**Kick-off: filming hexacopter with retracting legs and a three-axis camera gimbal**

Small aerial film crews need an aircraft that carries a camcorder and can look all round without its own legs in the shot. A pilot flies it, and a second operator aims the camera over a separate radio. We'll build 40 a year.

The camera weighs up to 1 kg and measures about 90 x 90 x 190 mm with its hood. It has a 1/4-20 UNC tripod thread, with a locating-pin hole 14 mm ahead of it. Crews charge six-cell, 22.2 V lithium packs. Their flight cases suit the 860 mm class, measured between opposite rotors.

Targets, with the heaviest camera:
- Take-off mass at most 9.5 kg, and full thrust at least 1.7 times the weight.
- Ten minutes of hover with a fifth of the charge left.
- Endless pan; tilt from straight down to 25 degrees up; roll 40 degrees each way; 100 degrees a second on each axis.
- Legs out of the picture at every pan angle while the camera looks level or down, and raised within 6 s.
- At most 700 mm tall on its legs, to ride under a van shelf, with 30 mm of ground clearance below the level camera rig.
- Hard landings at three times gravity without damage.
- No visible rotor vibration in the footage.
- A broken arm can be changed on location with hand tools.

It works in dry weather from -5 to 40 °C.

Our shop mills, turns, routes, prints, cuts and bends sheet, works tube, and anodises. Suppliers cover castings, mouldings, springs, bearings, circuit boards, motors, radio equipment and composite stock.

The designer's answer:

**What the numbers ask for**

I budget 7.5 kg. Adding up the parts gives nearer 8.2 kg, and the heaviest camera takes that to about 8.55 kg, or 84 N. The wires aren't in that sum yet. Six arms on an 860 mm circle put neighbouring rotors 430 mm apart. A 17 inch propeller (432 mm) would overlap its neighbour; a 15 inch one (381 mm) leaves 49 mm between tips. At 27 N a rotor, full thrust is 162 N, 1.9 times the weight.

Hover takes 14 N a rotor. Ideal power on that disc is about 99 W, so six rotors at 55% overall efficiency draw about 1,080 W, or 49 A. Two 5.8 Ah packs in parallel, four-fifths used, last 11.4 minutes.

A landing at 3 g puts 7.5 x 9.81 x 3 / 2 = 110 N on each leg.

**A hub that can be taken apart**

Each arm is a bare carbon tube, 25 x 23 mm, gripped by two clamps between two hub plates. Full thrust bends it by 27 N x 328 mm = 8.9 N m at the outer clamp; over a section modulus of 435 mm³ that is 20 MPa. Bolting through the arms would save clamps, but holes cut the plies exactly where the bending is greatest. Tubes that need holes (legs, offset tube and down tube) are therefore 6061 aluminium of the same section. That costs about 110 g over carbon.

The hub plates are 2 mm phenolic laminate, 33 mm apart. Carbon sheet would be stiffer, but it conducts, and the power board sits between these plates. The arms' motor plates, the gimbal's stator plates and the tee plates are 2 mm 7075 aluminium.

**Legs that lock without power**

The leg hinges 108 mm out, in a housing held between the hub plates, and swings 75 degrees. Lowered, its skid stands 128 mm outboard of the hinge, so a landing brings 110 N x 0.128 m = 14 N m. A servo on the hinge would have to hold that through its gears. I use a gear motor with an M4 lead screw, which locks itself. The screw moves a brass cross pin along a line 15 mm above the hinge, and the pin swings a forked trunnion.

At the end of travel the landing pushes on the screw with 14 / 0.015 x cos² 37.5° = 590 N. A collar locked on the screw passes this to the motor flange or, the other way, to a ball thrust bearing, so the gearbox only turns. Raising the leg takes at most about 30 N, with the leg 24 degrees below level (0.52 N m x cos 24° x cos² 12° / 15 mm), against the drive's 45 N. The 23 mm stroke at 4.7 mm/s takes 4.9 s.

In the 10 mm stub of the 7075 leg plug, 110 N x 112 mm over 98 mm³ is 125 MPa.

**Endless pan, so no wire to the aircraft**

A slip ring would have to carry motor current, video and control. Instead the gimbal has its own three-cell pack, receiver, controller and video sender, all below the pan motor. That also gives the second operator an independent link. At 5 A the 2.2 Ah pack lasts 26 minutes, longer than the flight.

All three axes use the same direct-drive pancake motor, rated at 0.5 N m with a 0.8 N m peak. Geared servos would be smaller, but their backlash shows in the picture. Pan turns about 3 kg at an estimated 120 mm radius, or 0.04 kg m²; reaching 100 degrees a second in a quarter of a second takes 0.3 N m. Tilt and roll carry less inertia. They stay within their motors only if balanced, so tubes slide in clamps and the camera and its tray move on slots.

**Hanging the camera**

The lower damper plate hangs from the hub on six spacers. The upper plate rests on eight rubber balls above it, and the pan motor hangs from the upper plate through a 51 mm opening. The balls work in compression; hung the simpler way, their lips alone would hold the camera. Four are soft and four firm. Two ties hold the plates together if a ball fails.

From the pan motor an offset tube runs back 134 mm to the down tube, while the gimbal pack sits ahead. This sets the rear motor and boards against the camera, whose tilt axis is 51 mm ahead of pan. A crossbar and two side tubes form a fork, with the tilt motor on the left and a ball bearing on the right. A single-sided arm would be lighter, but would twist under the cradle.

The fork reaches 125 mm. When the camera looks straight down, the links' feet sweep a 104 mm radius, and clear the right corner's plates by only about 4 mm.

A 3 g landing twists the crossbar by about 6 N m: 5 from the 1.35 kg cradle at 125 mm, and the rest from the tilt motor and tubes. Two clamps hold it. At 0.4 N m a screw pulls 670 N, so with friction of 0.2 the pair slips at 13 N m. A cross pin between the down tube's two top clamps keeps the tube from dropping out if they slacken. Lower down, the roll motor's two clamps hold on the tube by friction: 2 x 2 x 0.2 x 1,340 N = 1,070 N, against about 65 N in a hard landing. Slack clamps would still drop the camera, so a second cross pin lies just under the upper of these two, which would come to rest on it.

**Making forty a year**

Nothing here justifies mould tooling. Clamps are milled, and their holes drilled in jigs; a year's gimbal clamps would use only about 16 m of extruded profile, plus saw cuts, far below a press run. Laminate is routed, aluminium plates are laser-cut, and round pieces turned. Motors, radios, bearings, dampers and carbon tubes are bought.

**Wires**

Phase wires run inside the arms, with a plug near each motor. The tilt motor's and sensor's leads cross the roll axis in free loops tied at both ends. The sensor lead leaves the cradle through the hollow idler stub, where tilting only twists it. The video cable hangs in a wide loop and then runs inside the down tube. The gimbal board's three-pole sockets differ by voltage.

**Assembly and service**

The power board and retracts go on the bottom plate first, then the arms, the top plate, legs, motors and avionics. The gimbal is built link by link, each motor on its plates before tubes cover the screws. Camera and packs follow, then balancing, with propellers last. To change an arm, the deck comes off, and for a side arm the battery tray too; then the motor is unplugged and eight clamp fixings are slackened, one of them a tray post on a side arm. Whatever is tied or taped to the arm moves to the new one.

**Check against the brief**

- Mass: not shown yet. The estimate of about 8.55 kg leaves 0.95 kg for the wires under the limit of 9.5 kg; their mass is to be worked out, and the aircraft to be weighed.
- Thrust: 1.9 times the weight, wires left out, if each rotor gives its 27 N; to be tested.
- Hover: 11.4 minutes by calculation, against ten, but the wires will shorten it; to be worked out again with their mass, and to be tested.
- Axes: designed for endless pan, tilt from 90 degrees down to 30 up, roll of 45 each way and 120 degrees a second; the cable loops are to be tested at the stops.
- Legs out of the picture: met in a hover, looking level or down, for a lens that sees less than 25 degrees above its axis. The ends of the raised skids stand only about 28 degrees above the lens. Missed in faster flight: a lean of 10 degrees towards a skid's end leaves 28 - 10 = 18. For the buyer: may crews zoom in before take-off for such shots, as no radio channel works the zoom? Looking up can bring in skids and propellers.
- Raising: met, 4.9 s of the 6 s allowed.
- Height: met, 190.5 mm above the arms' plane + 428.5 below = 619 mm, at most 700.
- Ground clearance: met, 428.5 - 384.3 = 44 mm with the camera level, against 30. At the roll stop the links keep only about 12 mm, and the video cable may touch. A tall camera on a lowered tray also uses clearance.
- 3 g landing: not shown yet. The stub's 125 MPa, against a yield of about 500 for 7075-T6, leaves a margin at 7.5 kg with both legs sharing the load. At 8.55 kg the load rises by 14%, and one leg may touch first: that is 252 N, or 288 MPa in the stub. The skid, drive pin and lead screw must be worked out for this load before release; to be tested.
- Vibration: to be tested.
- Arm change: possible with hand tools, but slow; to be tested on location.
- Camera, 22.2 V packs and 860 mm class: met, with a 1/4-20 UNC screw and a pin 14 mm ahead, a camera drawn at 87 x 87 x 187 mm, six-cell packs, and 2 x 430 = 860 mm between opposite rotors.
- Dry weather from -5 to 40 °C: to be tested, above all the packs in the cold.

Some weak spots remain. With the legs down, pan has only 20 degrees each way, so the gimbal must turn to the nose, and a home switch must confirm it, before they lower. If either fails, the aircraft would have to land on its camera and might tip with its propellers turning, so a guarded switch on the pilot's radio makes the leg driver lower the legs anyway. They can't push the gimbal aside when its rear tube points straight at one of them, so a test must show that a leg stopped there still keeps the aircraft from tipping. The rotor supply has no fuse, because a blown one would drop the aircraft. The failure of a single 5 V regulator would drop it too, so two feed the flight controller, each by its own input, and either can carry the 1 A of that supply alone. The gimbal has no brakes and goes limp when switched off.

The test of a leg stopped by the gimbal holds up the design's release, and so do the sums for a 3 g landing on one leg and the buyer's answer on zooming.

design.py (build123d, millimetres) builds the pieces and their assembly, and ends with product, the parts list, where each made piece names the folder of its shop programs. Its other words: bodies: what moves as one, the first standing still; joins: how the copies of a body hold; joints: a tree, each at 0 in the pose drawn; lifted: off the floor for this move; loops: pins that close a linkage; couples: gears, screws, belts and cables; cables: drawn only; order: each copy with the way it comes from, and how far; show: about six seconds of the product at work; along: threaded on before the wire is fixed; yearly: how many are made in a year; spec: the ratings, loads, sizes and flows of such a product; drives: what moves each axis; tools: tool points with their payload; balances: it walks, flies, swims or balances. Part 1 of 4:

FILE: design.py
"""Filming hexacopter, 860 mm, with retracting legs and a three-axis tube gimbal, in a hover. +y is forward."""
import math
from contextlib import contextmanager

from build123d import *


# ---------------------------------------------------------------- sizes
HEIGHT = 384.3  # the arms' plane over the lowest point; all other heights count from this plane
PLATE, THICK_PLATE = 2, 3
TUBE_D, TUBE_WALL = 25, 1
TUBE_R = TUBE_D / 2
TUBE_BORE = TUBE_D - 2 * TUBE_WALL
M2, M3, M4, M8 = 2, 3, 4, 8
M2_FREE, M3_FREE, M4_FREE, M8_FREE = 2.2, 3.2, 4.5, 8.4
PITCH = {M2: 0.4, M3: 0.5, M4: 0.7, M8: 1.25}
TAP_DEPTH, TAP_RUN_OUT = 8, 2
LEAD_IN, GLUE_GAP, PRESS = 0.4, 0.1, 0.02
SEAT_N7, JOURNAL_K5 = 0.01, 0.005  # interference on a ball bearing
PCB = 1.6

# Tube clamps
CLAMP_SCREWS, CLAMP_GAP = 32, 1
BUTTON_HEAD_FREE = 6.2  # a hole in a plate that takes the head of a clamp screw
ARM_CLAMP_W, ARM_CLAMP_H, ARM_CLAMP_T = 40, 16.5, 8
CLAMP_W, CLAMP_H, CLAMP_T = 38, 15, 6
CLAMP_PILLAR, CLAMP_RING_R, CLAMP_NOOK_R = 6, 14.5, 1.6

# Hub and arms
ARM_ANGLES = [30 + 60 * k for k in range(6)]
GAP_ANGLES = [60, 120, 240, 300]  # between the arms, where no leg lies
LEG_ANGLES = {"right": 0, "left": 180}
MOTOR_R, MOTOR_CLAMPS = 430, 40
ROOT_CLAMPS = (56, 102)
ARM_START = ROOT_CLAMPS[0] - ARM_CLAMP_T / 2
ARM_END = MOTOR_R + (MOTOR_CLAMPS + ARM_CLAMP_T) / 2
ARM_L = ARM_END - ARM_START
HUB_R, HUB_FLAT = 107, 42
HUB_TOP = ARM_CLAMP_H + PLATE
HUB_OPENING = 64
WINDOW_R, WINDOW = 86, (16, 36)
MOTOR_PLATE = (50, 40)
MOTOR_PLUG_L, MOTOR_PLUG_R = 24, ARM_END - 32  # inside the arm

# Rotor motor and propeller
BELL_D, BELL_FROM, BELL_TO, MOTOR_H = 46, 7, 25, 34
BELL_SEAMS, SEAM = (10, 23), 0.3
MOTOR_PCD, MOTOR_FOOT, MOTOR_SHAFT = 25, 6, 4
MOTOR_BEARING, MOTOR_BEARINGS_AT = (4, 9, 4), (1.5, 20)
BACK_IRON, MAGNET_BED = 1.2, 0.2  # the steel sleeve behind the magnets of rotor and gimbal motors
PROP_HUB_D, PROP_HUB_H, PROP_SCREWS, PROP_WASHER_T = 18, 4, 12, 2
BLADE = [(4, 11, 0, 2.8), (14, 15, 5, 2.8), (26, 25, 17, 2.8), (40, 35, 23, 2.8), (56, 38, 20, 2.8), (78, 37, 15, 2.6),  # radius, chord, angle, thickness
         (104, 33, 11, 2.3), (130, 28, 9, 1.9), (155, 22, 7, 1.6), (175, 16, 7, 1.2), (190.5, 7, 6, 0.8)]
AEROFOIL = ([(0.5, 0), (0.4, 0.5), (0.15, 0.8), (-0.2, 0.55), (-0.5, 0)], [(-0.5, 0), (-0.2, -0.12), (0.15, -0.2), (0.4, -0.18), (0.5, 0)])  # back and face
PROP_ANGLES = (10, -20, -25, 5, -10, -15)

# On top of the hub
ESC, ESC_R = (52, 25, 9), 72
PHASE_D, PHASE_SIDES = 2.4, (1, 1, -1, 1, 1, -1)  # the side of each arm on which its phase wires loop into it
PAD = (40, 22, 4)
DECK, DECK_SPACER, DECK_SPACER_R = (92, 130), 20, 68
DECK_TOP = HUB_TOP + DECK_SPACER + THICK_PLATE
DECK_OPENING, DECK_OPENING_AT = (44, 16), (0, 6)
CONTROLLER, CONTROLLER_AT = (52, 40, 20), (-2, -32)
RECEIVER, RECEIVER_AT = (33, 23, 14), (-30, -34)
REGULATOR, REGULATORS_AT, LEG_DRIVER_AT = (16, 30, 9), ((-32, 40), (-12, 40)), (8, 40)
BACKUP_AT = (35, -25)  # the second 5 V regulator, beside the flight controller
PACK, PACK_X, PACK_CELLS = (58, 150, 49), 92, 6
PACK_EDGE, WRAP = 5, 0.6
TRAY_SPACER, STUD_L, PACK_PAD_T = 22, 8, 4
CLAMP_STUD_L, CLAMP_STUD_OUT = 30, 5.5
TRAY_Z = HUB_TOP + TRAY_SPACER
PACK_Z = TRAY_Z + THICK_PLATE + PACK_PAD_T
STRAP_W, STRAP_T, STRAPS_APART, STRAP_LAP = 20, 1.5, 44, 40
TIE_W, TIE_T, LEAD_R = 3, 1, 1.3
MAST_AT, MAST_D, MAST_L = (33, 34), 4, 116
MAST_SOCKET_D = MAST_D + GLUE_GAP
FOOT_H, FOOT_SOCKET, FOOT_COLLAR_D, FOOT_SCREW_Z = 42, 20, 16, 33
HEAD_H, HEAD_SOCKET, HEAD_D = 14, 10, 28
GPS_D, GPS_LEAD_R, GPS_TURN = 48, 16.5, 40
MAST_TIE_Z = 95
LAMP, LAMP_R, LAMP_Z = (8, 25, 25), 126, -29
MARKER_R, MARKER_L, MARKER_BANDS = 235, 100, 4
PILOT_CAMERA, PILOT_CAMERA_R, PILOT_CAMERA_Z = (18, 22, 22), 126, -26  # under the nose arm
SENDER, SENDER_R, SENDER_JACK_Z, SENDER_TIES = (50, 31, 21), 244, 5, (-10, 17)
SMA_L, SMA_D, SMA_THREAD, SMA_PITCH = 8, 6.35, 5, 0.706  # SMA antenna socket, 1/4-36 UNS

# Distribution board
POWER_BOARD_D, POWER_HOLES, BOARD_SPACER = 88, (66, 38), 5
XT60, XT60_POLES, XT60_HOLE, ESC_SOCKET_R = (15.5, 8, 24), 7.2, 4.5, 24  # XT60 plug in its socket
PACK_PAD_R, PACK_PAD_D, PACK_PADS_APART = 36, 8, 14
PACK_LEAD_D, PACK_TIE_R, PACK_TIE_HOLES = 4.4, 71, 12
PACK_GAPS = {"left": 240, "right": 300}
AUX_SOCKETS, AUX_POLES = ((-8, 4), (8, 4), (8, -6)), 2.5  # JST-XH

# Retracts and legs
HINGE_X, HINGE_Z = 108, -6.5
LEG_RISE, LEG_SWING = 1.5, 75
LEVER = 15  # from the hinge up to the lead screw
STROKE = 2 * LEVER * math.tan(math.radians(LEG_SWING / 2))
LEVER_LEAN = LEG_SWING / 2 - LEG_RISE  # between the fork and the square to the leg
HOUSING_FROM, HOUSING_TO, HOUSING_W = 71, 129, 30
BULKHEAD, POCKET_W, POCKET_CORNER = 13, 17, 4.5
HOUSING_POSTS, HOUSING_CHEEKS = [(78, -7.5), (78, 7.5)], [(88, -11.5), (88, 11.5)]  # on top, two posts of the battery tray take the place of screws
HOUSING_SCREWS = HOUSING_POSTS + HOUSING_CHEEKS
OVERRUN, SWITCH_REACH = 1, 2  # past each end of the stroke; how far from its middle an end switch feels the magnet
COLLAR_D, COLLAR_L, COLLAR_SCREW_L, COLLAR_GAP = 8.6, 6, 2, 0.1  # the gap is less than the end float of the gearbox's shaft
THRUST_BEARING, THRUST_WASHER_T = (4, 9, 4), 1.2  # ball thrust bearing F4-9M
THRUST_SEAT_D, THRUST_SEAT_L, LEAD_SCREW_FREE = 9.1, COLLAR_GAP + COLLAR_L + THRUST_BEARING[2], 4.3
FLANGE, FLANGE_SCREWS, M2_COUNTERBORE = (HOUSING_W, 15, 5), 24, (4.2, 2.2)
GEAR_MOTOR_X = HOUSING_FROM - FLANGE[2]
TRUNNION_W, TRUNNION_R, TRUNNION_L, TRUNNION_H, TRUNNION_NECK = 16.8, 7.5, 34, 16, 3
FORK_W, FORK_L, FORK_GAP, FORK_ROOT = 2 * TRUNNION_R, 21, 5, 10
DRIVE_PIN_D, SLOT_W, PIVOT_D, BUSH_D = 7.9, 8, 5, 8
PIVOT_F9, PIVOT_THREAD = 0.03, 8  # the play of an f9 shoulder in an ISO 2795 bush, whose bore is H7 once it is pressed into an H7 seat
MAGNET = (4, 2)
GEAR_MOTOR_D, GEAR_MOTOR_L, GEAR_MOTOR_SCREWS, LEAD_SCREW_L = 15.5, 36, 11, 58
STUB_D, STUB_L, STUB_PIN_X, CROSS_PIN_D = 10, 14, 27, 3
PLUG_D, PLUG_FLANGE, PLUG_L, PLUG_BORE, PLUG_HOLLOW, PLUG_BOLT = TUBE_BORE - 2 * GLUE_GAP, 3, 30, 18, 25, 20
LEG_START = TRUNNION_L + PLUG_FLANGE
SKID_AT, LEG_END = 428, 432.5
SKID_D, SKID_WALL, SKID_L = 12, 1, 384
SKID_PLUG_L, SKID_PLUG_END, SKID_PLUG_TIP = 28, 8, 8  # lowered, the tip stands 4.7 above the underside of the pads
FOOT_PIN, FOOT_PIN_AT = (2, 26), -10  # from the skid
SKID_HOLE = SKID_D + 0.1
SKID_PAD_D, SKID_PAD_L, SKID_PAD_AT, PAD_RING_T, SKID_CAP_L = 27, 84, 92, 3, 12
STRIP_FROM, STRIP_L, STRIP_W, STRIP_LAMPS, STRIP_SECTIONS = 100, 300, 10, 18, 6
LEG_TIES, LIGHT_PLUG_X = (74, 150), 50

# Damped mount
HANGER_R, HANGER_L = 58, 28
DAMPER_R, DAMPER_TURN, DAMPER_H, DAMPER_D, DAMPER_NECK, DAMPER_LIP = 72, 7.5, 12, 18, 9, 1.5
DAMPER_PLATE_R, DAMPER_LOBE = 68, 11
LOWER_PLATE_Z = -HUB_TOP - HANGER_L - PLATE
UPPER_PLATE_Z = LOWER_PLATE_Z + PLATE + DAMPER_H
PAN_SPACER_H, PAN_SPACER_BORE = 18, 25

# Gimbal motor, the same on all three axes
GM_D, GM_L, GM_HUB_D, GM_HUB_T, GM_PCD = 86, 25, 39, 5, 32
GM_COILS, GM_COILS_FROM, GM_MAGNETS, GM_OPENING = 36, 7, 42, 14
GM_BEARING, GM_BEARINGS_AT, GM_BORE, GM_SHAFT_FROM = (12, 21, 5), (1.5, 14), 8, 0.5

# Pan link
PAN_POSE, ROLL_POSE = -7, -0.8
PAN_Z = UPPER_PLATE_Z - PAN_SPACER_H - GM_L
OFFSET_Z = PAN_Z - PLATE - CLAMP_H
MOUNT_CLAMPS, MOUNT_PLATE = 90, (100, 40)
ENCODER, ENCODER_CHIP, ENCODER_MAGNET = (15, 15, 1), (4, 5, 1.5), (5, 3)  # under the pan motor's shaft
HOLDER_D, HOLDER_L = GM_BORE - GLUE_GAP, 12  # of the encoder's magnet, in the hollow shaft
HOME_SWITCH_AT, HOME_SWITCH_L, HOME_MAGNET_Y, HOME_GAP = (0, 51), 38, 47.5, 4  # ahead of the pan motor
HOME_SWITCH_Z = PAN_Z + MAGNET[1] + HOME_GAP
SHELF_Y, SHELF_CLAMPS, SHELF_L = 88, 32, 90  # ahead of the pan axis, where the battery helps to balance it
SHELF_PAD_T, CABLE_HOLE = 1, 16
CAP_HOLE_AT = (-4, -1)
SET_BACK = 134  # the down tube behind the pan axis, which balances it
TEE_RUN, TEE_BRANCH, TEE_MARGIN, TEE_STUB, TEE_BUTT = 23, (16.5, 26), 4.5, 28, 13
KEEPER_PIN, KEEPER_AT = (3, 28), sum(TEE_BRANCH) / 2 - TEE_BUTT  # across the down tube, between its two upper clamps
ROLL_Z = -269
ROLL_CLAMPS, BOARD_CLAMPS, SPINE_W, SPINE_MARGIN = (-33, 45), (66, 113), 42, 5  # from the roll axis
CATCH_AT = OFFSET_Z - TEE_BUTT - ROLL_Z - ROLL_CLAMPS[1] + (CLAMP_T + KEEPER_PIN[0]) / 2 + 0.5  # a second pin, just under the roll motor's upper clamp
OFFSET_L = TEE_STUB + SET_BACK + SHELF_Y + SHELF_CLAMPS / 2 + SPINE_MARGIN
BOARD, BOARD_HOLES, BOARD_AT = 53, 45, 55
BOARD_SOCKETS = {"pan": (22, 12), "roll": (22, 0), "tilt": (22, -12), "sensor": (-22, 8), "encoder": (-22, -2), "video": (-23, -10),
                 "receiver": (-8, 22), "supply": (-11, -22)}
PH_POLES, ZH_POLES, SH_POLES, SERVO_POLES = 2, 1.5, 1, 2.54  # from pin to pin of JST-PH, JST-ZH, JST-SH and servo sockets
GIMBAL_RECEIVER_AT, GIMBAL_SENDER_AT = 95, -2
SMALL_PACK, SMALL_PACK_X, SMALL_PACK_CELLS = (34, 104, 23), 42, 3

# Roll link
BRACKET, BRACKET_CLAMPS = (106, 40, 3), 95
CROSSBAR_Y = -SET_BACK + 2 * CLAMP_H + PLATE + GM_L + BRACKET[2]
LEFT_X, RIGHT_X = -124, 138
REACH = 125  # from the crossbar to the tilt axis
IDLER_CLAMPS = (-52, -24)  # from the tilt axis
CROSSBAR_L = RIGHT_X - LEFT_X - 2 * TEE_BUTT
MOTOR_SIDE_L, IDLER_SIDE_L = TEE_STUB + REACH + MOUNT_PLATE[0] / 2, TEE_STUB + REACH + IDLER_CLAMPS[1] + SPINE_MARGIN
ROLL_LOOPS, LOOP_FOOT_X, LOOP_HEAD_AT = {"tilt": -1, "sensor": 1}, 24, 86  # the side of each lead that loops over the roll motor, and its ties on crossbar and down tube
CORNER_TIE, CORNER_TIE_RISE = 46, 55  # from a side tube to the tie that keeps its lead out of the slotted link's sweep, and so many degrees up the crossbar's front
IDLER_BLOCK, IDLER_X, IDLER_SCREWS = (33, 2 * CLAMP_H, 10), 119, 25
IDLER_BEARING, IDLER_RINGS, IDLER_SHOULDER, IDLER_BORE = (8, 16, 5), (10.6, 11), 14, 6

# Tilt cradle
LINKS_X = (-74.5, 104)
LINK_W, LINK_T, LINK_TOP, LINK_BOTTOM, LINK_SLOT_W = 9.5, 4, 46, -102, 3.3
LINK_SLOTS = ((43, -18), (-40, -99))
TRAY_DROP, TRAY_FROM, TRAY_L = 62, -85, 200
HUB_FLANGE_T, TILT_HUB_L, TILT_HUB_BORE = 2.5, 14, 18
STUB_HEAD_L, STUB_NECK_D, STUB_NECK_L = 14, 10, 7
CAMERA_X, CAMERA_Y, CAMERA_CLAMPS = 14, 5, (-21, 38)
CAMERA_PLATE = (74, 84)
RISER, RISER_Y, RISER_SCREWS = (40, 80, 22), 4, ((-12, -26), (12, -26))
RISER_WINDOW, RISER_WINDOW_Y, RISER_TRAVEL, CAMERA_PAD_T = (28, 28), -5, 12, 2
TRIPOD_D, TRIPOD_Y, TRIPOD_FREE, TRIPOD_WASHER_T = 6.35, 24, 7, 1.2  # 1/4-20 UNC tripod screw that stands out 4.5, ISO 1222
CAMERA_PIN, CAMERA_PIN_Y, CAMERA_PIN_OUT = (4, 16), TRIPOD_Y + 14, 4  # a camcorder's locating pin, 14 ahead of the tripod screw
CAMERA_PIN_SEAT = (CAMERA_PIN[0] - 0.1, CAMERA_PIN[1] - CAMERA_PIN_OUT - CAMERA_PAD_T)
SENSOR_X, SENSOR_CLAMPS, SENSOR_PLATE, SENSOR_BOARD, SENSOR_PAD_T = 74, 30, (40, 40, 3), (30, 22), 2
SENSOR_SOCKET = (9, 0)
VIDEO_D, TAG_L, FERRITE_L, SLEEVE_L, BOOT_L = 5.5, 42, 22, 14, 20

ON_FLOOR = (Align.CENTER, Align.CENTER, Align.MIN)
HANGING = (Align.CENTER, Align.CENTER, Align.MAX)


# ---------------------------------------------------------------- shared sketches and features
def polar(r, angle, across=0):
    """The point r out along a direction, and so far to its left."""
    c, s = math.cos(math.radians(angle)), math.sin(math.radians(angle))
    return (r * c - across * s, r * s + across * c)


def bolt_circle(d, count=4, start=45):
    return [polar(d / 2, start + 360 * k / count) for k in range(count)]


def corners(length, width):
    return [(x * length / 2, y * width / 2) for x in (-1, 1) for y in (-1, 1)]


def either_side(apart):
    return (-apart / 2, apart / 2)


def clamp_holes(stations, angle=0):
    """The screws of clamps that stand at these stations along a tube."""
    return [polar(r, angle, side) for r in stations for side in either_side(CLAMP_SCREWS)]


def seat_holes(seats):
    """The screws of clamps that stand on these seats."""
    return [tuple((seat * Pos(x, y, 0)).position)[:2] for seat in seats for x, y in clamp_holes([0])]


ROOT_SEATS = [Rot(0, 0, a) * Pos(r, 0, 0) for r in ROOT_CLAMPS for a in ARM_ANGLES]
TEE_SEATS = [Pos(x, 0, 0) for x in (-TEE_RUN, TEE_RUN)] + [Pos(0, y, 0) * Rot(0, 0, 90) for y in TEE_BRANCH]
ROOT_SCREWS, TEE_SCREWS = seat_holes(ROOT_SEATS), seat_holes(TEE_SEATS)
RETRACT_SCREWS = [polar(x, a, y) for a in LEG_ANGLES.values() for x, y in HOUSING_SCREWS]
IDLER_BLOCK_SCREWS = [(IDLER_X + IDLER_BLOCK[2] / 2 - RIGHT_X, y) for y in either_side(IDLER_SCREWS)]
TRAY_SCREW = polar(ROOT_CLAMPS[1], ARM_ANGLES[0], -CLAMP_SCREWS / 2)
TRAY_HOLES = [(x - PACK_X, y) for x, y in (TRAY_SCREW, (TRAY_SCREW[0], -TRAY_SCREW[1]), *HOUSING_POSTS)]
DECK_SCREWS = [polar(DECK_SPACER_R, a) for a in GAP_ANGLES]
HANGERS = bolt_circle(2 * HANGER_R, 6, 0)
DAMPERS = bolt_circle(2 * DAMPER_R, 8, DAMPER_TURN)
GM_SCREWS = bolt_circle(GM_PCD)


def half_section(*points):
    """The sketch (radius, height) of a piece that is round about Z."""
    with BuildSketch(Plane.XZ) as section:
        with BuildLine():
            Polyline(*points, close=True)
        make_face()
    return section.sketch


def annulus(outside, bore, z=0):
    with BuildSketch(Plane.XY.offset(z)) as ring:
        Circle(outside / 2)
        Circle(bore / 2, mode=Mode.SUBTRACT)
    return ring.sketch


def sectors(inner, outer, width, angles, z):
    """The windows between spokes, each so many degrees wide."""
    with BuildSketch(Plane.XY.offset(z)) as windows:
        for a in angles:
            Polygon((0, 0), polar(2 * outer, a - width / 2), polar(2 * outer, a + width / 2), align=None)
        Circle(outer, mode=Mode.INTERSECT)
        Circle(inner, mode=Mode.SUBTRACT)
    return windows.sketch


def drill(points, d=M3_FREE):
    """Holes along Z, right through the piece that is being built."""
    with Locations(*points):
        Hole(d / 2)


def tap(mouths, d=M3, depth=TAP_DEPTH):
    """Blind tapped holes, each down from a plane, with the tap drill's run-out."""
    with Locations(*mouths):
        Cylinder(d / 2, depth, align=HANGING, mode=Mode.SUBTRACT)
        Cylinder((d - PITCH[d]) / 2, depth + TAP_RUN_OUT, align=HANGING, mode=Mode.SUBTRACT)


def cross_hole(at, along, d, length=2 * TUBE_D):
    with Locations(Plane(at, z_dir=along)):
        Cylinder(d / 2, length, mode=Mode.SUBTRACT)


def tube(length, outside=TUBE_D, bore=TUBE_BORE):
    with BuildPart() as piece:
        extrude(annulus(outside, bore), length)
    return piece.part


# ---------------------------------------------------------------- hub and arms
def hub_outline():
    with BuildSketch() as outline:
        Polygon(*[polar(HUB_R, a, side) for a in ARM_ANGLES for side in either_side(HUB_FLAT)], align=None)
        fillet(outline.vertices(), 6)
        with Locations(*[Rot(0, 0, a) * Pos(WINDOW_R, 0) for a in GAP_ANGLES]):
            RectangleRounded(*WINDOW, 6, mode=Mode.SUBTRACT)
        with PolarLocations(sum(ROOT_CLAMPS) / 2, len(ARM_ANGLES), ARM_ANGLES[0]):
            SlotOverall(26, 10, mode=Mode.SUBTRACT)
    return outline.sketch


def make_bottom_plate():
    with BuildPart() as plate:
        extrude(hub_outline(), PLATE)
        drill([(0, 0)], HUB_OPENING / 2)
        drill(ROOT_SCREWS + RETRACT_SCREWS + HANGERS + corners(*POWER_HOLES))
        drill([polar(PACK_TIE_R, a, side) for a in PACK_GAPS.values() for side in either_side(PACK_TIE_HOLES)], M4_FREE)
    return plate.part


def make_top_plate():
    with BuildPart() as plate:
        extrude(hub_outline(), PLATE)
        drill([(0, 0)], HUB_OPENING)
        drill(ROOT_SCREWS + RETRACT_SCREWS + DECK_SCREWS)
    return plate.part


def make_arm():
    return tube(ARM_L)


def arm_clamp(hole):
    """Half a clamp; the tube lies along X."""
    with BuildPart() as clamp:
        with BuildSketch(Plane.YZ):
            with Locations((0, CLAMP_GAP / 2)):
                Rectangle(ARM_CLAMP_W, ARM_CLAMP_H - CLAMP_GAP / 2, align=(Align.CENTER, Align.MIN))
            Circle(TUBE_R, mode=Mode.SUBTRACT)
        extrude(amount=ARM_CLAMP_T / 2, both=True)
        drill(clamp_holes([0]), hole)
    return clamp.part


def make_arm_clamp():
    return arm_clamp(M3_FREE)


def make_arm_saddle():
    """The tapped half: short screws hold it on the bottom plate or under a motor plate, and long ones draw the plain half to it."""
    return arm_clamp(M3)


def make_motor_plate():
    with BuildPart() as plate:
        with BuildSketch():
            RectangleRounded(*MOTOR_PLATE, 4)
        extrude(amount=PLATE)
        drill([(0, 0)], 10)  # clears the shaft's circlip
        drill(clamp_holes(either_side(MOTOR_CLAMPS)) + bolt_circle(MOTOR_PCD))
    return plate.part


def make_deck():
    with BuildPart() as deck:
        with BuildSketch():
            RectangleRounded(*DECK, 10)
            with Locations(DECK_OPENING_AT):
                SlotOverall(*DECK_OPENING, mode=Mode.SUBTRACT)
        extrude(amount=THICK_PLATE)
        drill(DECK_SCREWS)
        drill([MAST_AT], M4_FREE)
    return deck.part


def make_battery_tray():
    with BuildPart() as tray:
        with BuildSketch():
            RectangleRounded(*PACK[:2], 5)
            with Locations((0, -57), (0, -22), (0, 22), (0, 57)):
                SlotOverall(38, 16, mode=Mode.SUBTRACT)
        extrude(amount=THICK_PLATE)
        drill(TRAY_HOLES)
    return tray.part


def make_battery_pad():
    """Covers the tray's screw heads, so that no metal meets the soft cells."""
    with BuildPart() as pad:
        with BuildSketch():
            RectangleRounded(PACK[0] - 2, PACK[1] - 2, 5)
        extrude(amount=PACK_PAD_T)
    return pad.part


def make_foam_pad():
    with BuildPart() as pad:
        with BuildSketch():
            RectangleRounded(*PAD[:2], 2)
        extrude(amount=PAD[2])
    return pad.part


def make_power_board():
    with BuildPart() as board:
        Cylinder(POWER_BOARD_D / 2, PCB, align=ON_FLOOR)
        drill(corners(*POWER_HOLES))
        drill([polar(ESC_SOCKET_R, a, side) for a in ARM_ANGLES for side in either_side(XT60_POLES)], XT60_HOLE)
    return board.part


def make_mast_foot():
    collar = FOOT_COLLAR_D / 2
    with BuildPart() as foot:
        revolve(half_section((0, 0), (5.5, 0), (6, 0.5), (6, FOOT_SCREW_Z - 8), (collar, FOOT_SCREW_Z - 6), (collar, FOOT_SCREW_Z + 5),
                             (4, FOOT_H), (0, FOOT_H)), Axis.Z)
        with Locations((0, 0, FOOT_H)):
            Hole(MAST_SOCKET_D / 2, FOOT_SOCKET)
        tap([Plane((0, 0, 0), z_dir=(0, 0, -1))], M4)
        cross_hole((0, collar / 2, FOOT_SCREW_Z), (0, 1, 0), M3, collar)
    return foot.part


def make_mast():
    with BuildPart() as mast:
        Cylinder(MAST_D / 2, MAST_L, align=ON_FLOOR)
    return mast.part


def make_mast_head():
    with BuildPart() as head:
        revolve(half_section((0, 0), (3.2, 0), (3.5, 0.3), (3.5, HEAD_H - 7), (4.5, HEAD_H - 6), (4.5, HEAD_H - 3), (5.5, HEAD_H - 2),
                             (HEAD_D / 2, HEAD_H - 2), (HEAD_D / 2, HEAD_H), (0, HEAD_H)), Axis.Z)
        Cylinder(MAST_SOCKET_D / 2, HEAD_SOCKET, align=ON_FLOOR, mode=Mode.SUBTRACT)
    return head.part


def make_gps_plate():
    with BuildPart() as plate:
        Cylinder(GPS_D / 2, PLATE, align=ON_FLOOR)
        drill([(-GPS_LEAD_R, 0)], M4_FREE)  # for the lead
    return plate.part


# ---------------------------------------------------------------- retracts and legs
def housing_pocket():
    with BuildSketch() as pocket:
        with Locations((HOUSING_FROM + BULKHEAD, 0)):
            RectangleRounded(HOUSING_TO - HOUSING_FROM, POCKET_W, POCKET_CORNER, align=(Align.MIN, Align.CENTER))
    return pocket.sketch


def make_retract_housing():
    """Stands between the centre plates; its slots guide the drive pin and take its side load, and its bulkhead takes the lead screw's pull."""
    length, screw_z = HOUSING_TO - HOUSING_FROM, HINGE_Z + LEVER
    with BuildPart() as housing:
        with BuildSketch(Plane.XZ) as side:
            with Locations((HOUSING_FROM, 0)):
                Rectangle(length, 2 * ARM_CLAMP_H, align=(Align.MIN, Align.CENTER))
            fillet(side.vertices().group_by(Axis.X)[-1].sort_by(Axis.Y)[0], 12)
            with Locations((HINGE_X, screw_z)):
                SlotCenterToCenter(STROKE + 2 * OVERRUN, SLOT_W, mode=Mode.SUBTRACT)
        extrude(amount=HOUSING_W / 2, both=True)
        extrude(housing_pocket(), ARM_CLAMP_H, both=True, mode=Mode.SUBTRACT)
        cross_hole((HINGE_X, 0, HINGE_Z), (0, 1, 0), PIVOT_D)
        cross_hole((HOUSING_FROM, 0, screw_z), (1, 0, 0), LEAD_SCREW_FREE, 2 * BULKHEAD)
        cross_hole((HOUSING_FROM, 0, screw_z), (1, 0, 0), THRUST_SEAT_D, 2 * THRUST_SEAT_L)
        tap([Plane((HOUSING_FROM, y, screw_z), z_dir=(-1, 0, 0)) for y in either_side(FLANGE_SCREWS)])
        tap([Plane((x, y, way * ARM_CLAMP_H), z_dir=(0, 0, way)) for x, y in HOUSING_SCREWS for way in (1, -1)])
    return housing.part


def make_motor_flange():
    """Carries the gear motor and shuts the thrust collar in; the push of a landing goes through it and two M3 screws into the housing."""
    with BuildPart() as flange:
        with BuildSketch():
            RectangleRounded(*FLANGE[:2], 2)
        extrude(amount=FLANGE[2])
        drill([(0, 0)], LEAD_SCREW_FREE)
        drill(bolt_circle(FLANGE_SCREWS, 2, 0))
        with Locations(*[(x, y, FLANGE[2]) for x, y in bolt_circle(GEAR_MOTOR_SCREWS, 2, 0)]):
            CounterBoreHole(M2_FREE / 2, M2_COUNTERBORE[0] / 2, M2_COUNTERBORE[1])
    return flange.part


TRUNNION_LEG = Rot(0, LEVER_LEAN, 0) * Pos(0, 0, -HINGE_Z)  # in the trunnion: the leg's axis is this frame's X


def fork_gap():
    """Where the lead screw passes through the fork."""
    with BuildSketch(Plane.XY.offset(FORK_ROOT)) as gap:
        SlotCenterToCenter(FORK_W + 2 * FORK_GAP, FORK_GAP)
    return gap.sketch


def make_trunnion():
    """The pivot is Y and the fork points along Z."""
    end = [polar(TRUNNION_L, -LEVER_LEAN, -HINGE_Z + side) for side in either_side(TRUNNION_H)]
    socket = Plane(TRUNNION_LEG * Pos(TRUNNION_L, 0, 0) * Rot(0, 90, 0))
    with BuildPart() as trunnion:
        with BuildSketch(Plane.XZ) as side:
            Circle(TRUNNION_R)
            Rectangle(FORK_W, FORK_L, align=(Align.CENTER, Align.MIN))
            Polygon((0, 0), polar(TRUNNION_R, -LEVER_LEAN - 72), *end, polar(-2, -LEVER_LEAN, -HINGE_Z + TRUNNION_NECK), align=None)
            fillet(side.vertices().sort_by_distance((FORK_W / 2, FORK_ROOT, 0))[0], 3.5)
            with Locations((0, FORK_L)):
                SlotCenterToCenter(2 * (FORK_L - LEVER) + 1, SLOT_W, rotation=90, mode=Mode.SUBTRACT)
        extrude(amount=TRUNNION_W / 2, both=True)
        extrude(fork_gap(), FORK_L, mode=Mode.SUBTRACT)
        cross_hole((0, 0, 0), (0, 1, 0), BUSH_D)
        with Locations(socket):
            Cylinder(STUB_D / 2, STUB_L + 1, align=HANGING, mode=Mode.SUBTRACT)
        cross_hole((TRUNNION_LEG * Pos(STUB_PIN_X, 0, 0)).position, (0, 1, 0), CROSS_PIN_D - PRESS)
    return trunnion.part


def make_drive_pin():
    """The lead screw's nut. A magnet in one end trips the end switches."""
    with BuildPart() as pin:
        Cylinder(DRIVE_PIN_D / 2, HOUSING_W - 1)
        chamfer(pin.edges().filter_by(GeomType.CIRCLE), LEAD_IN)
        with Locations((0, 0, (HOUSING_W - 1) / 2)):
            Hole((MAGNET[0] + GLUE_GAP) / 2, MAGNET[1])
        cross_hole((0, 0, 0), (1, 0, 0), M4)
    return pin.part


def make_thrust_collar():
    """Threaded on the lead screw and locked by a set screw. It pulls on the thrust bearing or pushes on the flange, so that the gearbox only turns."""
    with BuildPart() as collar:
        extrude(annulus(COLLAR_D, M4), COLLAR_L)
        chamfer(collar.edges().filter_by(GeomType.CIRCLE).group_by(SortBy.RADIUS)[-1], LEAD_IN)
        cross_hole((0, COLLAR_D / 2, COLLAR_L / 2), (0, 1, 0), M2, COLLAR_D)
    return collar.part


def make_leg_plug():
    stub, plug, top = STUB_D / 2 - 0.015, PLUG_D / 2, PLUG_FLANGE + PLUG_L
    with BuildPart() as piece:
        revolve(half_section((0, -STUB_L), (stub - LEAD_IN, -STUB_L), (stub, LEAD_IN - STUB_L), (stub, 0), (TUBE_R, 0), (TUBE_R, PLUG_FLANGE),
                             (plug, PLUG_FLANGE), (plug, top - LEAD_IN), (plug - LEAD_IN, top), (0, top)), Axis.Z)
        with Locations((0, 0, top)):
            Hole(PLUG_BORE / 2, PLUG_HOLLOW)
        cross_hole((0, 0, STUB_PIN_X - TRUNNION_L), (0, 1, 0), CROSS_PIN_D)
        cross_hole((0, 0, PLUG_FLANGE + PLUG_BOLT), (0, 1, 0), M3_FREE)
    return piece.part


def make_leg():
    with BuildPart() as leg:
        extrude(annulus(TUBE_D, TUBE_BORE), LEG_END - LEG_START)
        cross_hole((0, 0, PLUG_BOLT), (0, 1, 0), M3_FREE)
        cross_hole((0, 0, SKID_AT - LEG_START), (0, 1, 0), SKID_HOLE)
        cross_hole((0, 0, SKID_AT - LEG_START + FOOT_PIN_AT), (1, 0, 0), FOOT_PIN[0])
    return leg.part


def make_skid_plug():
    """The eye that holds the skid in the notch of the leg's end; its nose tapers to stay off the ground."""
    r, back, rim, tip = PLUG_D / 2, SKID_PLUG_END - SKID_PLUG_L, LEG_END - SKID_AT, SKID_PLUG_TIP / 2
    with BuildPart() as plug:
        revolve(half_section((0, back), (r - LEAD_IN, back), (r, back + LEAD_IN), (r, rim), (tip + SKID_PLUG_END - rim, rim), (tip, SKID_PLUG_END),
                             (0, SKID_PLUG_END)), Axis.Z)
        cross_hole((0, 0, 0), (0, 1, 0), SKID_HOLE)
        cross_hole((0, 0, FOOT_PIN_AT), (1, 0, 0), FOOT_PIN[0])
    return plug.part


def make_skid():
    with BuildPart() as skid:
        extrude(annulus(SKID_D, SKID_D - 2 * SKID_WALL), SKID_L / 2, both=True)
    return skid.part


# ---------------------------------------------------------------- damped mount
def damper_outline():
    with BuildSketch() as outline:
        Circle(DAMPER_PLATE_R)
        with Locations(*DAMPERS):
            Circle(DAMPER_LOBE)
        fillet([v for v in outline.vertices() if abs(math.hypot(v.X, v.Y) - DAMPER_PLATE_R) < 0.01], 8)
    return outline.sketch


def make_lower_damper_plate():
    """Hangs from the hub on six spacers, and carries the dampers."""
    with BuildPart() as plate:
        extrude(damper_outline(), PLATE)
        drill([(0, 0)], GM_HUB_D + 12)
        drill([HOME_SWITCH_AT], M8_FREE)
        drill(DAMPERS, DAMPER_NECK)
        drill(HANGERS)
    return plate.part


def make_upper_damper_plate():
    """Floats on the dampers, and carries the pan motor."""
    with BuildPart() as plate:
        extrude(damper_outline(), PLATE)
        drill([(0, 0)], GM_OPENING)
        drill(DAMPERS, DAMPER_NECK)
        drill([*HANGERS, HOME_SWITCH_AT], 12)
        drill(GM_SCREWS)
    return plate.part


def make_pan_spacer():
    with BuildPart() as spacer:
        extrude(annulus(GM_HUB_D, PAN_SPACER_BORE), PAN_SPACER_H)
        chamfer(spacer.edges().filter_by(GeomType.CIRCLE).group_by(SortBy.RADIUS)[-1], LEAD_IN)
        drill(GM_SCREWS)
    return spacer.part


def make_magnet_holder():
    """Keeps the encoder's magnet away from the pan motor's steel shaft, which would short its field."""
    with BuildPart() as holder:
        Cylinder(HOLDER_D / 2, HOLDER_L, align=HANGING)
        chamfer(holder.edges().filter_by(GeomType.CIRCLE), LEAD_IN)
        Hole((ENCODER_MAGNET[0] + GLUE_GAP) / 2, ENCODER_MAGNET[1])
    return holder.part


# ---------------------------------------------------------------- gimbal
def gimbal_clamp(*holes):
    """Half a clamp, a thin ring between two pillars; the tube lies along X."""
    with BuildPart() as clamp:
        with BuildSketch(Plane.YZ) as face:
            Circle(CLAMP_RING_R)
            with GridLocations(CLAMP_W - CLAMP_PILLAR, 1, 2, 1):
                Rectangle(CLAMP_PILLAR, 2 * CLAMP_H)
            fillet([v for v in face.vertices() if 1 < v.Y < CLAMP_H - 1], CLAMP_NOOK_R)
            Circle(TUBE_R, mode=Mode.SUBTRACT)
            with Locations((0, CLAMP_GAP / 2)):
                Rectangle(2 * CLAMP_W, 2 * CLAMP_H, align=(Align.CENTER, Align.MAX), mode=Mode.SUBTRACT)
        extrude(amount=CLAMP_T / 2, both=True)
        for at, d in zip(clamp_holes([0]), holes):
            drill([at], d)
    return clamp.part


def make_plain_clamp():
    return gimbal_clamp(M3_FREE, M3_FREE)


def make_tapped_clamp():
    return gimbal_clamp(M3, M3)


def make_tee_plate():
    """Two of them join a tube along X to one that butts on it along Y."""
    width = CLAMP_SCREWS + 2 * TEE_MARGIN
    with BuildPart() as plate:
        with BuildSketch() as outline:
            Rectangle(2 * (TEE_RUN + TEE_MARGIN), width)
            Rectangle(width, TEE_BRANCH[1] + TEE_MARGIN, align=(Align.CENTER, Align.MIN))
            fillet(outline.vertices(), 3)
            Circle(9, mode=Mode.SUBTRACT)
        extrude(amount=PLATE)
        drill(TEE_SCREWS)
    return plate.part


def make_mount_plate():
    """Carries the stator of the pan motor or of the tilt motor."""
    with BuildPart() as plate:
        with BuildSketch():
            RectangleRounded(*MOUNT_PLATE, 4)
        extrude(amount=PLATE)
        drill([(0, 0)], GM_OPENING)
        drill(clamp_holes(either_side(MOUNT_CLAMPS)) + GM_SCREWS)
    return plate.part


def make_battery_shelf():
    inner = SMALL_PACK_X - SMALL_PACK[0] / 2
    with BuildPart() as shelf:
        with BuildSketch() as outline:
            with Locations((SMALL_PACK_X, 0)):
                Rectangle(SMALL_PACK[0], SHELF_L)
                Rectangle(SMALL_PACK_X + CLAMP_SCREWS / 2 + TEE_MARGIN, SHELF_CLAMPS + 2 * TEE_MARGIN, align=(Align.MAX, Align.CENTER))
            fillet(outline.vertices(), 4)
            with Locations((inner - 2, 0)):
                SlotCenterToCenter(STRAP_W + 1, 4, rotation=90, mode=Mode.SUBTRACT)  # for the strap
        extrude(amount=PLATE)
        drill(clamp_holes(either_side(SHELF_CLAMPS), 90))
    return shelf.part


def make_shelf_pad():
    """Keeps the soft cells off the shelf."""
    with BuildPart() as pad:
        with BuildSketch():
            RectangleRounded(SMALL_PACK[0], SHELF_L, 4)
        extrude(amount=SHELF_PAD_T)
    return pad.part


def spine_outline(top):
    """Of the two plates at the foot of the down tube: the roll axis is the origin, and Y points up."""
    with BuildSketch() as outline:
        with Locations((0, (ROLL_CLAMPS[0] + top) / 2)):
            RectangleRounded(SPINE_W, top - ROLL_CLAMPS[0] + 2 * SPINE_MARGIN, SPINE_MARGIN)
    return outline.sketch


def make_roll_plate():
    with BuildPart() as plate:
        extrude(spine_outline(ROLL_CLAMPS[1]), PLATE)
        drill([(0, 0)], GM_OPENING)
        drill(clamp_holes(ROLL_CLAMPS, 90) + GM_SCREWS)
    return plate.part


def make_board_plate():
    with BuildPart() as plate:
        with BuildSketch() as outline:
            add(spine_outline(BOARD_CLAMPS[1]))
            with Locations((0, BOARD_AT)):
                RectangleRounded(BOARD, BOARD, 3)
            fillet([v for v in outline.vertices() if abs(abs(v.X) - SPINE_W / 2) < 0.01 and abs(v.Y - BOARD_AT) < BOARD / 2 + 1], 2)
        extrude(amount=PLATE)
        drill(clamp_holes(BOARD_CLAMPS, 90) + [(x, BOARD_AT + y) for x, y in corners(BOARD_HOLES, BOARD_HOLES)])
        drill(clamp_holes(ROLL_CLAMPS, 90), BUTTON_HEAD_FREE)
    return plate.part


def make_gimbal_board():
    with BuildPart() as board:
        with BuildSketch():
            RectangleRounded(BOARD, BOARD, 2)
        extrude(amount=PCB)
        drill(corners(BOARD_HOLES, BOARD_HOLES))
    return board.part


def make_offset_tube():
    with BuildPart() as offset_tube:
        extrude(annulus(TUBE_D, TUBE_BORE), OFFSET_L)
        cross_hole((0, TUBE_R, TEE_STUB), (0, 1, 0), CABLE_HOLE, TUBE_D)  # lets the video cable into the down tube
    return offset_tube.part


def make_down_tube():
    with BuildPart() as down_tube:
        extrude(annulus(TUBE_D, TUBE_BORE), OFFSET_Z - TEE_BUTT - ROLL_Z - ROLL_CLAMPS[0] + SPINE_MARGIN)
        for z in (KEEPER_AT, CATCH_AT):
            cross_hole((0, 0, z), (0, 1, 0), KEEPER_PIN[0])
    return down_tube.part


def make_crossbar():
    return tube(CROSSBAR_L)


def make_motor_side_tube():
    return tube(MOTOR_SIDE_L)


def make_idler_side_tube():
    return tube(IDLER_SIDE_L)


def make_tray_tube():
    return tube(TRAY_L)


def make_roll_bracket():
    with BuildPart() as bracket:
        with BuildSketch():
            RectangleRounded(*BRACKET[:2], 2)
        extrude(amount=BRACKET[2])
        drill([(0, 0)], GM_OPENING)
        drill(clamp_holes(either_side(BRACKET_CLAMPS)) + GM_SCREWS)
    return bracket.part


def make_idler_plate():
    """The origin lies over the side tube's axis, at the tilt axis."""
    back, front = IDLER_CLAMPS[0] - TEE_MARGIN, IDLER_BLOCK[0] / 2
    with BuildPart() as plate:
        with BuildSketch() as outline:
            with Locations((0, back)):
                Rectangle(CLAMP_SCREWS + 2 * TEE_MARGIN, front - back, align=(Align.CENTER, Align.MIN))
            chamfer(outline.vertices().group_by(Axis.Y)[-1].sort_by(Axis.X)[-1], 24)
            fillet(outline.vertices(), 3)
        extrude(amount=PLATE)
        drill(clamp_holes(IDLER_CLAMPS, 90) + IDLER_BLOCK_SCREWS)
    return plate.part


def make_idler_block():
    _, seat, depth = IDLER_BEARING
    with BuildPart() as block:
        Box(*IDLER_BLOCK, align=HANGING)
        CounterBoreHole(IDLER_SHOULDER / 2, (seat - SEAT_N7) / 2, depth)
        chamfer(block.edges().filter_by(GeomType.CIRCLE).sort_by(Axis.Z)[-1], LEAD_IN)
        tap([Plane((x, -CLAMP_H, -IDLER_BLOCK[2] / 2), z_dir=(0, -1, 0)) for x in either_side(IDLER_SCREWS)])
    return block.part


def make_idler_stub():
    """The shoulder for the bearing is z = 0; the sensor's lead leaves the cradle through the bore, where tilting only twists it."""
    journal, tip, back = (IDLER_BEARING[0] + JOURNAL_K5) / 2, IDLER_BEARING[2] + LEAD_IN, -STUB_NECK_L - STUB_HEAD_L
    with BuildPart() as stub:
        revolve(half_section((0, back), (TUBE_R - LEAD_IN, back), (TUBE_R, back + LEAD_IN), (TUBE_R, -STUB_NECK_L), (STUB_NECK_D / 2 + 1, -STUB_NECK_L),
                             (STUB_NECK_D / 2, 1 - STUB_NECK_L), (STUB_NECK_D / 2, 0), (journal, 0), (journal, tip - LEAD_IN), (journal - LEAD_IN, tip), (0, tip)), Axis.Z)
        drill([(0, 0)], IDLER_BORE)
    return stub.part


def make_tilt_hub():
    bore = TILT_HUB_BORE / 2
    with BuildPart() as hub:
        revolve(half_section((bore, 0), (GM_HUB_D / 2, 0), (GM_HUB_D / 2, HUB_FLANGE_T), (TUBE_R, HUB_FLANGE_T), (TUBE_R, TILT_HUB_L - LEAD_IN),
                             (TUBE_R - LEAD_IN, TILT_HUB_L), (bore, TILT_HUB_L)), Axis.Z)
        drill(GM_SCREWS)
    return hub.part


def make_slotted_link():
    with BuildPart() as link:
        with BuildSketch():
            with Locations((0, (LINK_TOP + LINK_BOTTOM) / 2)):
                SlotOverall(LINK_TOP - LINK_BOTTOM, LINK_W, rotation=90)
            for top, bottom in LINK_SLOTS:
                with Locations((0, (top + bottom) / 2)):
                    SlotOverall(top - bottom, LINK_SLOT_W, rotation=90, mode=Mode.SUBTRACT)
        extrude(amount=LINK_T)
    return link.part


def make_camera_plate():
    """The origin lies under the camera, over the tray tube; the slots balance the camera fore and aft."""
    with BuildPart() as plate:
        with BuildSketch():
            with Locations((sum(CAMERA_CLAMPS) / 2 - CAMERA_X, RISER_Y)):
                RectangleRounded(*CAMERA_PLATE, 6)
            with Locations((0, TRIPOD_Y)):
                SlotCenterToCenter(RISER_TRAVEL, TRIPOD_FREE, rotation=90, mode=Mode.SUBTRACT)
            with Locations(*RISER_SCREWS):
                SlotCenterToCenter(RISER_TRAVEL, LINK_SLOT_W, rotation=90, mode=Mode.SUBTRACT)
        extrude(amount=PLATE)
        drill(clamp_holes([x - CAMERA_X for x in CAMERA_CLAMPS]))
    return plate.part


def riser_outline():
    with BuildSketch() as outline:
        with Locations((0, RISER_Y)):
            RectangleRounded(*RISER[:2], 4)
        with Locations((0, RISER_WINDOW_Y)):
            RectangleRounded(*RISER_WINDOW, 5, mode=Mode.SUBTRACT)
        with Locations((0, TRIPOD_Y)):
            Circle(TRIPOD_FREE / 2, mode=Mode.SUBTRACT)
    return outline.sketch


def make_camera_riser():
    """Lifts the camera's centre of mass to the tilt axis."""
    with BuildPart() as riser:
        extrude(riser_outline(), RISER[2])
        with Locations((0, CAMERA_PIN_Y, RISER[2])):
            Hole(CAMERA_PIN_SEAT[0] / 2, CAMERA_PIN_SEAT[1] + TAP_RUN_OUT)
        tap([Plane((x, y, 0), z_dir=(0, 0, -1)) for x, y in RISER_SCREWS])
    return riser.part


def make_camera_pad():
    """Grips the camera, and its spring keeps the screw tight when the riser shrinks in the cold."""
    with BuildPart() as pad:
        extrude(riser_outline(), CAMERA_PAD_T)
        drill([(0, CAMERA_PIN_Y)], M4_FREE)
    return pad.part


def make_sensor_plate():
    with BuildPart() as plate:
        with BuildSketch():
            RectangleRounded(*SENSOR_PLATE[:2], 2)
        extrude(amount=SENSOR_PLATE[2])
        drill(clamp_holes(either_side(SENSOR_CLAMPS)))
    return plate.part


def make_sensor_pad():
    with BuildPart() as pad:
        with BuildSketch():
            RectangleRounded(*SENSOR_BOARD, 2)
        extrude(amount=SENSOR_PAD_T)
    return pad.part


def make_sensor_board():
    with BuildPart() as board:
        with BuildSketch():
            RectangleRounded(*SENSOR_BOARD, 2)
        extrude(amount=PCB)
    return board.part


# ---------------------------------------------------------------- bought: motors and propellers
def sealed_bearing(bore, outside, width):
    """A motor's own bearing, with its shields sunk between the rings."""
    ring = (outside - bore) / 4
    with BuildPart() as bearing:
        extrude(annulus(outside, bore + 0.04), width)
        for z in (0, width - 0.3):
            extrude(annulus(outside - ring, bore + ring, z), 0.3, mode=Mode.SUBTRACT)
    return bearing.part


def bearing_seats(bearing, heights):
    """Bores a motor's bearing tube from both ends."""
    _, outside, width = bearing
    drill([(0, 0)], outside - 1)
    Cylinder(outside / 2, heights[0] + width, align=ON_FLOOR, mode=Mode.SUBTRACT)
    with Locations((0, 0, heights[1])):
        Cylinder(outside / 2, width, align=ON_FLOOR, mode=Mode.SUBTRACT)


def wound_stator(bore, yoke, outside, coils, coil, stack, middle):
    """A laminated yoke with a coil (width, height) on each tooth."""
    with BuildPart() as tooth:
        with BuildSketch(Plane.YZ.offset(yoke / 2 - 0.5)) as turns:
            with Locations((0, middle)):
                Rectangle(*coil)
            chamfer(turns.vertices(), coil[0] / 3)
        extrude(amount=(outside - yoke) / 2 + 0.5)
    with BuildPart() as stator:
        extrude(annulus(yoke, bore, middle - stack / 2), stack)
        with PolarLocations(0, coils):
            add(tooth.part)
    return stator.part


def magnet_ring(outside, count, magnet, z):
    """A steel sleeve lined with magnets (thickness, width, height)."""
    with BuildPart() as ring:
        with BuildSketch(Plane.XY.offset(z)):
            Circle(outside / 2)
            Circle(outside / 2 - BACK_IRON, mode=Mode.SUBTRACT)
            with PolarLocations(outside / 2 - BACK_IRON + MAGNET_BED, count):
                Rectangle(*magnet[:2], align=(Align.MAX, Align.CENTER))
        extrude(amount=magnet[2])
    return ring.part


def make_motor_base():
    top, rim = MOTOR_BEARINGS_AT[1] + MOTOR_BEARING[2], BELL_D / 2 - 1
    with BuildPart() as base:
        revolve(half_section((0, 0), (16, 0), (16, 2.5), (rim, 4.5), (rim, MOTOR_FOOT), (6, MOTOR_FOOT), (6, top), (0, top)), Axis.Z)
        bearing_seats(MOTOR_BEARING, MOTOR_BEARINGS_AT)
        extrude(sectors(9, 19, 44, range(0, 360, 90), 0), MOTOR_FOOT, mode=Mode.SUBTRACT)
        drill(bolt_circle(MOTOR_PCD), M3)
    return base.part


def make_motor_stator():
    return wound_stator(bore=12, yoke=23, outside=38.8, coils=18, coil=(3.4, 16), stack=12, middle=16)


def make_motor_bearing():
    return sealed_bearing(*MOTOR_BEARING)

def make_motor_bell():
    r = BELL_D / 2
    with BuildPart() as bell:
        revolve(half_section((r - 1, BELL_FROM), (r, BELL_FROM), (r, BELL_TO), (r - 3, BELL_TO + 4), (13, MOTOR_H - 1), (9, MOTOR_H), (0, MOTOR_H),
                             (0, BELL_TO - 1), (2.6, BELL_TO - 1), (2.6, BELL_TO), (8.5, BELL_TO + 1), (8.5, MOTOR_H - 2.5), (12.5, MOTOR_H - 3),
                             (r - 4, BELL_TO + 2.5), (r - 1, BELL_TO - 1)), Axis.Z)
        extrude(sectors(11, r - 1.5, 42, range(0, 360, 60), BELL_TO), MOTOR_H, mode=Mode.SUBTRACT)
        for z in BELL_SEAMS:
            extrude(annulus(BELL_D + 1, BELL_D - 2 * SEAM, z), SEAM, mode=Mode.SUBTRACT)
        drill([(0, 0)], MOTOR_SHAFT)
        drill(bolt_circle(PROP_SCREWS, 2, 90), M3)
    return bell.part


def make_motor_magnets():
    return magnet_ring(BELL_D - 2, 24, (1.2, 4.2, 14), BELL_FROM + 2)


def make_motor_shaft():
    with BuildPart() as shaft:
        with Locations((0, 0, 0.3)):
            Cylinder(MOTOR_SHAFT / 2, MOTOR_H + PROP_HUB_H + 1, align=ON_FLOOR)
        with Locations((0, 0, MOTOR_BEARINGS_AT[0])):
            Cylinder(3.2, 0.6, align=HANGING)  # circlip
    return shaft.part


def propeller(hand):
    """15 x 5 inch; hand 1 turns anticlockwise seen from above."""
    with BuildPart() as blade:
        for r, chord, angle, thick in BLADE:
            middle = PROP_HUB_H - 0.6 - 0.8 * thick - chord / 2 * math.sin(math.radians(angle))
            with BuildSketch(Plane.YZ.offset(r)):
                with BuildLine():
                    for skin in AEROFOIL:
                        ridge = [polar(along * chord, angle, up * thick) for along, up in skin]
                        Spline(*[(hand * y, middle + z) for y, z in ridge])
                make_face()
        loft()
    with BuildPart() as prop:
        Cylinder(PROP_HUB_D / 2, PROP_HUB_H, rotation=(0, 0, 90), align=ON_FLOOR)
        with PolarLocations(0, 2):
            add(blade.part)
        drill([(0, 0)], MOTOR_SHAFT + 0.05)
        drill(bolt_circle(PROP_SCREWS, 2, 90))
    return prop.part


def make_propeller_ccw():
    return propeller(1)


def make_propeller_cw():
    return propeller(-1)


def make_propeller_washer():
    with BuildPart() as washer:
        extrude(annulus(PROP_HUB_D, MOTOR_SHAFT + 0.2), PROP_WASHER_T)
        drill(bolt_circle(PROP_SCREWS, 2, 90))
    return washer.part


def make_gimbal_motor_base():
    r, hub, top = GM_D / 2, GM_HUB_D / 2, GM_BEARINGS_AT[1] + GM_BEARING[2]
    with BuildPart() as base:
        revolve(half_section((0, 0), (hub, 0), (hub, 2), (r, 4.5), (r, 6), (r - 2, 6), (hub, GM_HUB_T), (13, GM_HUB_T),
                             (13, 11), (28, 11), (28, 14), (13, 14), (13, top), (0, top)), Axis.Z)
        bearing_seats(GM_BEARING, GM_BEARINGS_AT)
        extrude(sectors(hub + 1, r - 2, 21, range(0, 360, 90), 0), 7, mode=Mode.SUBTRACT)
        extrude(sectors(hub + 1, r - 2, 55, range(45, 360, 90), 0), 7, mode=Mode.SUBTRACT)
        with Locations(*GM_SCREWS):
            Cylinder(M3 / 2, GM_HUB_T, align=ON_FLOOR, mode=Mode.SUBTRACT)
    return base.part


def make_gimbal_motor_stator():
    return wound_stator(bore=56, yoke=61, outside=78.6, coils=GM_COILS, coil=(3.9, GM_L - 2 * GM_COILS_FROM), stack=7, middle=GM_L / 2)


def make_gimbal_motor_bearing():
    return sealed_bearing(*GM_BEARING)


def make_gimbal_motor_bell():
    r, hub, under = GM_D / 2, GM_HUB_D / 2, GM_L - GM_HUB_T
    with BuildPart() as bell:
        revolve(half_section((r - 1, 6.5), (r, 6.5), (r, 20.5), (hub, GM_L - 1), (hub, GM_L), (0, GM_L), (0, under - 1), (7, under - 1), (7, under),
                             (hub, under), (hub, GM_L - 3), (r - 1, 19)), Axis.Z)
        extrude(sectors(hub + 1, r - 1.5, 48, range(0, 360, 60), 18), 8, mode=Mode.SUBTRACT)
        drill([(0, 0)], GM_BEARING[0])
        drill(GM_SCREWS, M3)
    return bell.part


def make_gimbal_motor_magnets():
    return magnet_ring(GM_D - 2, GM_MAGNETS, (1.2, 4.8, 9), 8)


def make_gimbal_motor_shaft():
    with BuildPart() as shaft:
        extrude(annulus(GM_BEARING[0], GM_BORE, GM_SHAFT_FROM), GM_L - 1)
        extrude(annulus(GM_BEARING[0] + 2, GM_BORE, GM_SHAFT_FROM), GM_BEARINGS_AT[0] - GM_SHAFT_FROM)  # the shoulder that the load hangs on
    return shaft.part


def make_leg_motor():
    with BuildPart() as motor:
        Cylinder(GEAR_MOTOR_D / 2, GEAR_MOTOR_L, align=HANGING)
        with Locations((0, -8, -16), (0, 8, -16)):
            Box(GEAR_MOTOR_D, 4, GEAR_MOTOR_L, align=HANGING, mode=Mode.SUBTRACT)  # the flats of the can
        Hole(M4 / 2 + 0.02, 8)
        with Locations(*bolt_circle(GEAR_MOTOR_SCREWS, 2, 0)):
            Hole(M2 / 2, 5)
    return motor.part


def make_lead_screw():
    with BuildPart() as screw:
        with Locations((0, 0, -8)):
            Cylinder(M4 / 2, LEAD_SCREW_L + 8, align=ON_FLOOR)
        chamfer(screw.edges().sort_by(Axis.Z)[-1], LEAD_IN)
    return screw.part


# ---------------------------------------------------------------- bought: batteries, electronics, camera
def pack_wrap(size):
    """Shrink sleeve, drawn in round a window at each end."""
    w, length, h = size
    with BuildPart() as wrap:
        with BuildSketch(Plane.XZ):
            RectangleRounded(w, h, PACK_EDGE)
        extrude(amount=length / 2, both=True)
        fillet(wrap.edges().filter_by(Axis.Y, reverse=True), 1.5)
        with BuildSketch(Plane.XZ):
            RectangleRounded(w - 2 * WRAP, h - 2 * WRAP, PACK_EDGE - WRAP)
        extrude(amount=length / 2 - 1, both=True, mode=Mode.SUBTRACT)
        with BuildSketch(Plane.XZ):
            RectangleRounded(0.78 * w, 0.82 * h, 0.22 * h)
        extrude(amount=length / 2, both=True, mode=Mode.SUBTRACT)
    return wrap.part


def pack_cells(size, cells, upright):
    """Pouch cells side by side, with a crease between neighbours at each end."""
    w, length, h = size
    with BuildPart() as stack:
        with BuildSketch(Plane.XZ):
            RectangleRounded(w - 2 * WRAP, h - 2 * WRAP, PACK_EDGE - WRAP)
        extrude(amount=length / 2 - 1, both=True)
        with BuildSketch(Plane.XY if upright else Plane.ZY):
            with GridLocations(0.9 * (w if upright else h) / cells, length - 2, cells - 1, 2):
                Rectangle(2, 2, rotation=45)
        extrude(amount=w, both=True, mode=Mode.SUBTRACT)
    return stack.part


def make_flight_pack_wrap():
    return pack_wrap(PACK)


def make_flight_pack_cells():
    return pack_cells(PACK, PACK_CELLS, upright=True)


def make_gimbal_pack_wrap():
    return pack_wrap(SMALL_PACK)


def make_gimbal_pack_cells():
    return pack_cells(SMALL_PACK, SMALL_PACK_CELLS, upright=False)


def case(size, edge=1.5):
    """A small unit's housing, standing on z = 0."""
    with BuildPart() as housing:
        Box(*size, align=ON_FLOOR)
        fillet(housing.edges(), edge)
    return housing.part


def make_speed_controller():
    return case(ESC, 3)


def make_flight_controller():
    with BuildPart() as unit:
        add(case(CONTROLLER, 2))
        with Locations((0, CONTROLLER[1] / 2, CONTROLLER[2] / 2)):
            Box(CONTROLLER[0] - 8, 4, 10, mode=Mode.SUBTRACT)  # the row of sockets
        with Locations((0, -CONTROLLER[1] / 2, CONTROLLER[2] / 2)):
            Box(10, 1, CONTROLLER[2], mode=Mode.SUBTRACT)
    return unit.part


def make_receiver():
    with BuildPart() as unit:
        add(case(RECEIVER, 1))
        with Locations((0, 2, RECEIVER[2])):
            with GridLocations(3.4, 1, 8, 1):
                Box(2.6, 8, 4, mode=Mode.SUBTRACT)  # servo sockets
    return unit.part


def make_regulator():
    return case(REGULATOR)


def make_end_switch():
    return case((7, 12, 3), 0.5)


def make_home_switch():
    """A threaded barrel that feels a magnet under z = 0."""
    with BuildPart() as switch:
        Cylinder(M8 / 2, HOME_SWITCH_L, align=ON_FLOOR)
        chamfer(switch.edges().filter_by(GeomType.CIRCLE), LEAD_IN)
    return switch.part


def make_pan_encoder():
    """A small board with its chip on top."""
    with BuildPart() as encoder:
        Box(*ENCODER, align=HANGING)
        Box(*ENCODER_CHIP, align=ON_FLOOR)
    return encoder.part


def make_gps():
    r = GPS_D / 2 - 2
    with BuildPart() as puck:
        with BuildSketch(Plane.XZ):
            with BuildLine():
                Polyline((0, 5), (0, 0), (r, 0), (r, 2))
                TangentArc((0, 5), (r, 2), tangent=(1, 0))
            make_face()
        revolve(axis=Axis.Z)
    return puck.part


def under_arm(size, z, corner):
    """The section of a small case whose saddle lies under an arm that runs along X."""
    with BuildSketch(Plane.YZ) as section:
        with Locations((0, z)):
            RectangleRounded(*size[1:], corner)
            Rectangle(14, -z - 9, align=(Align.CENTER, Align.MIN))
        Circle(TUBE_R, mode=Mode.SUBTRACT)
    return section.sketch
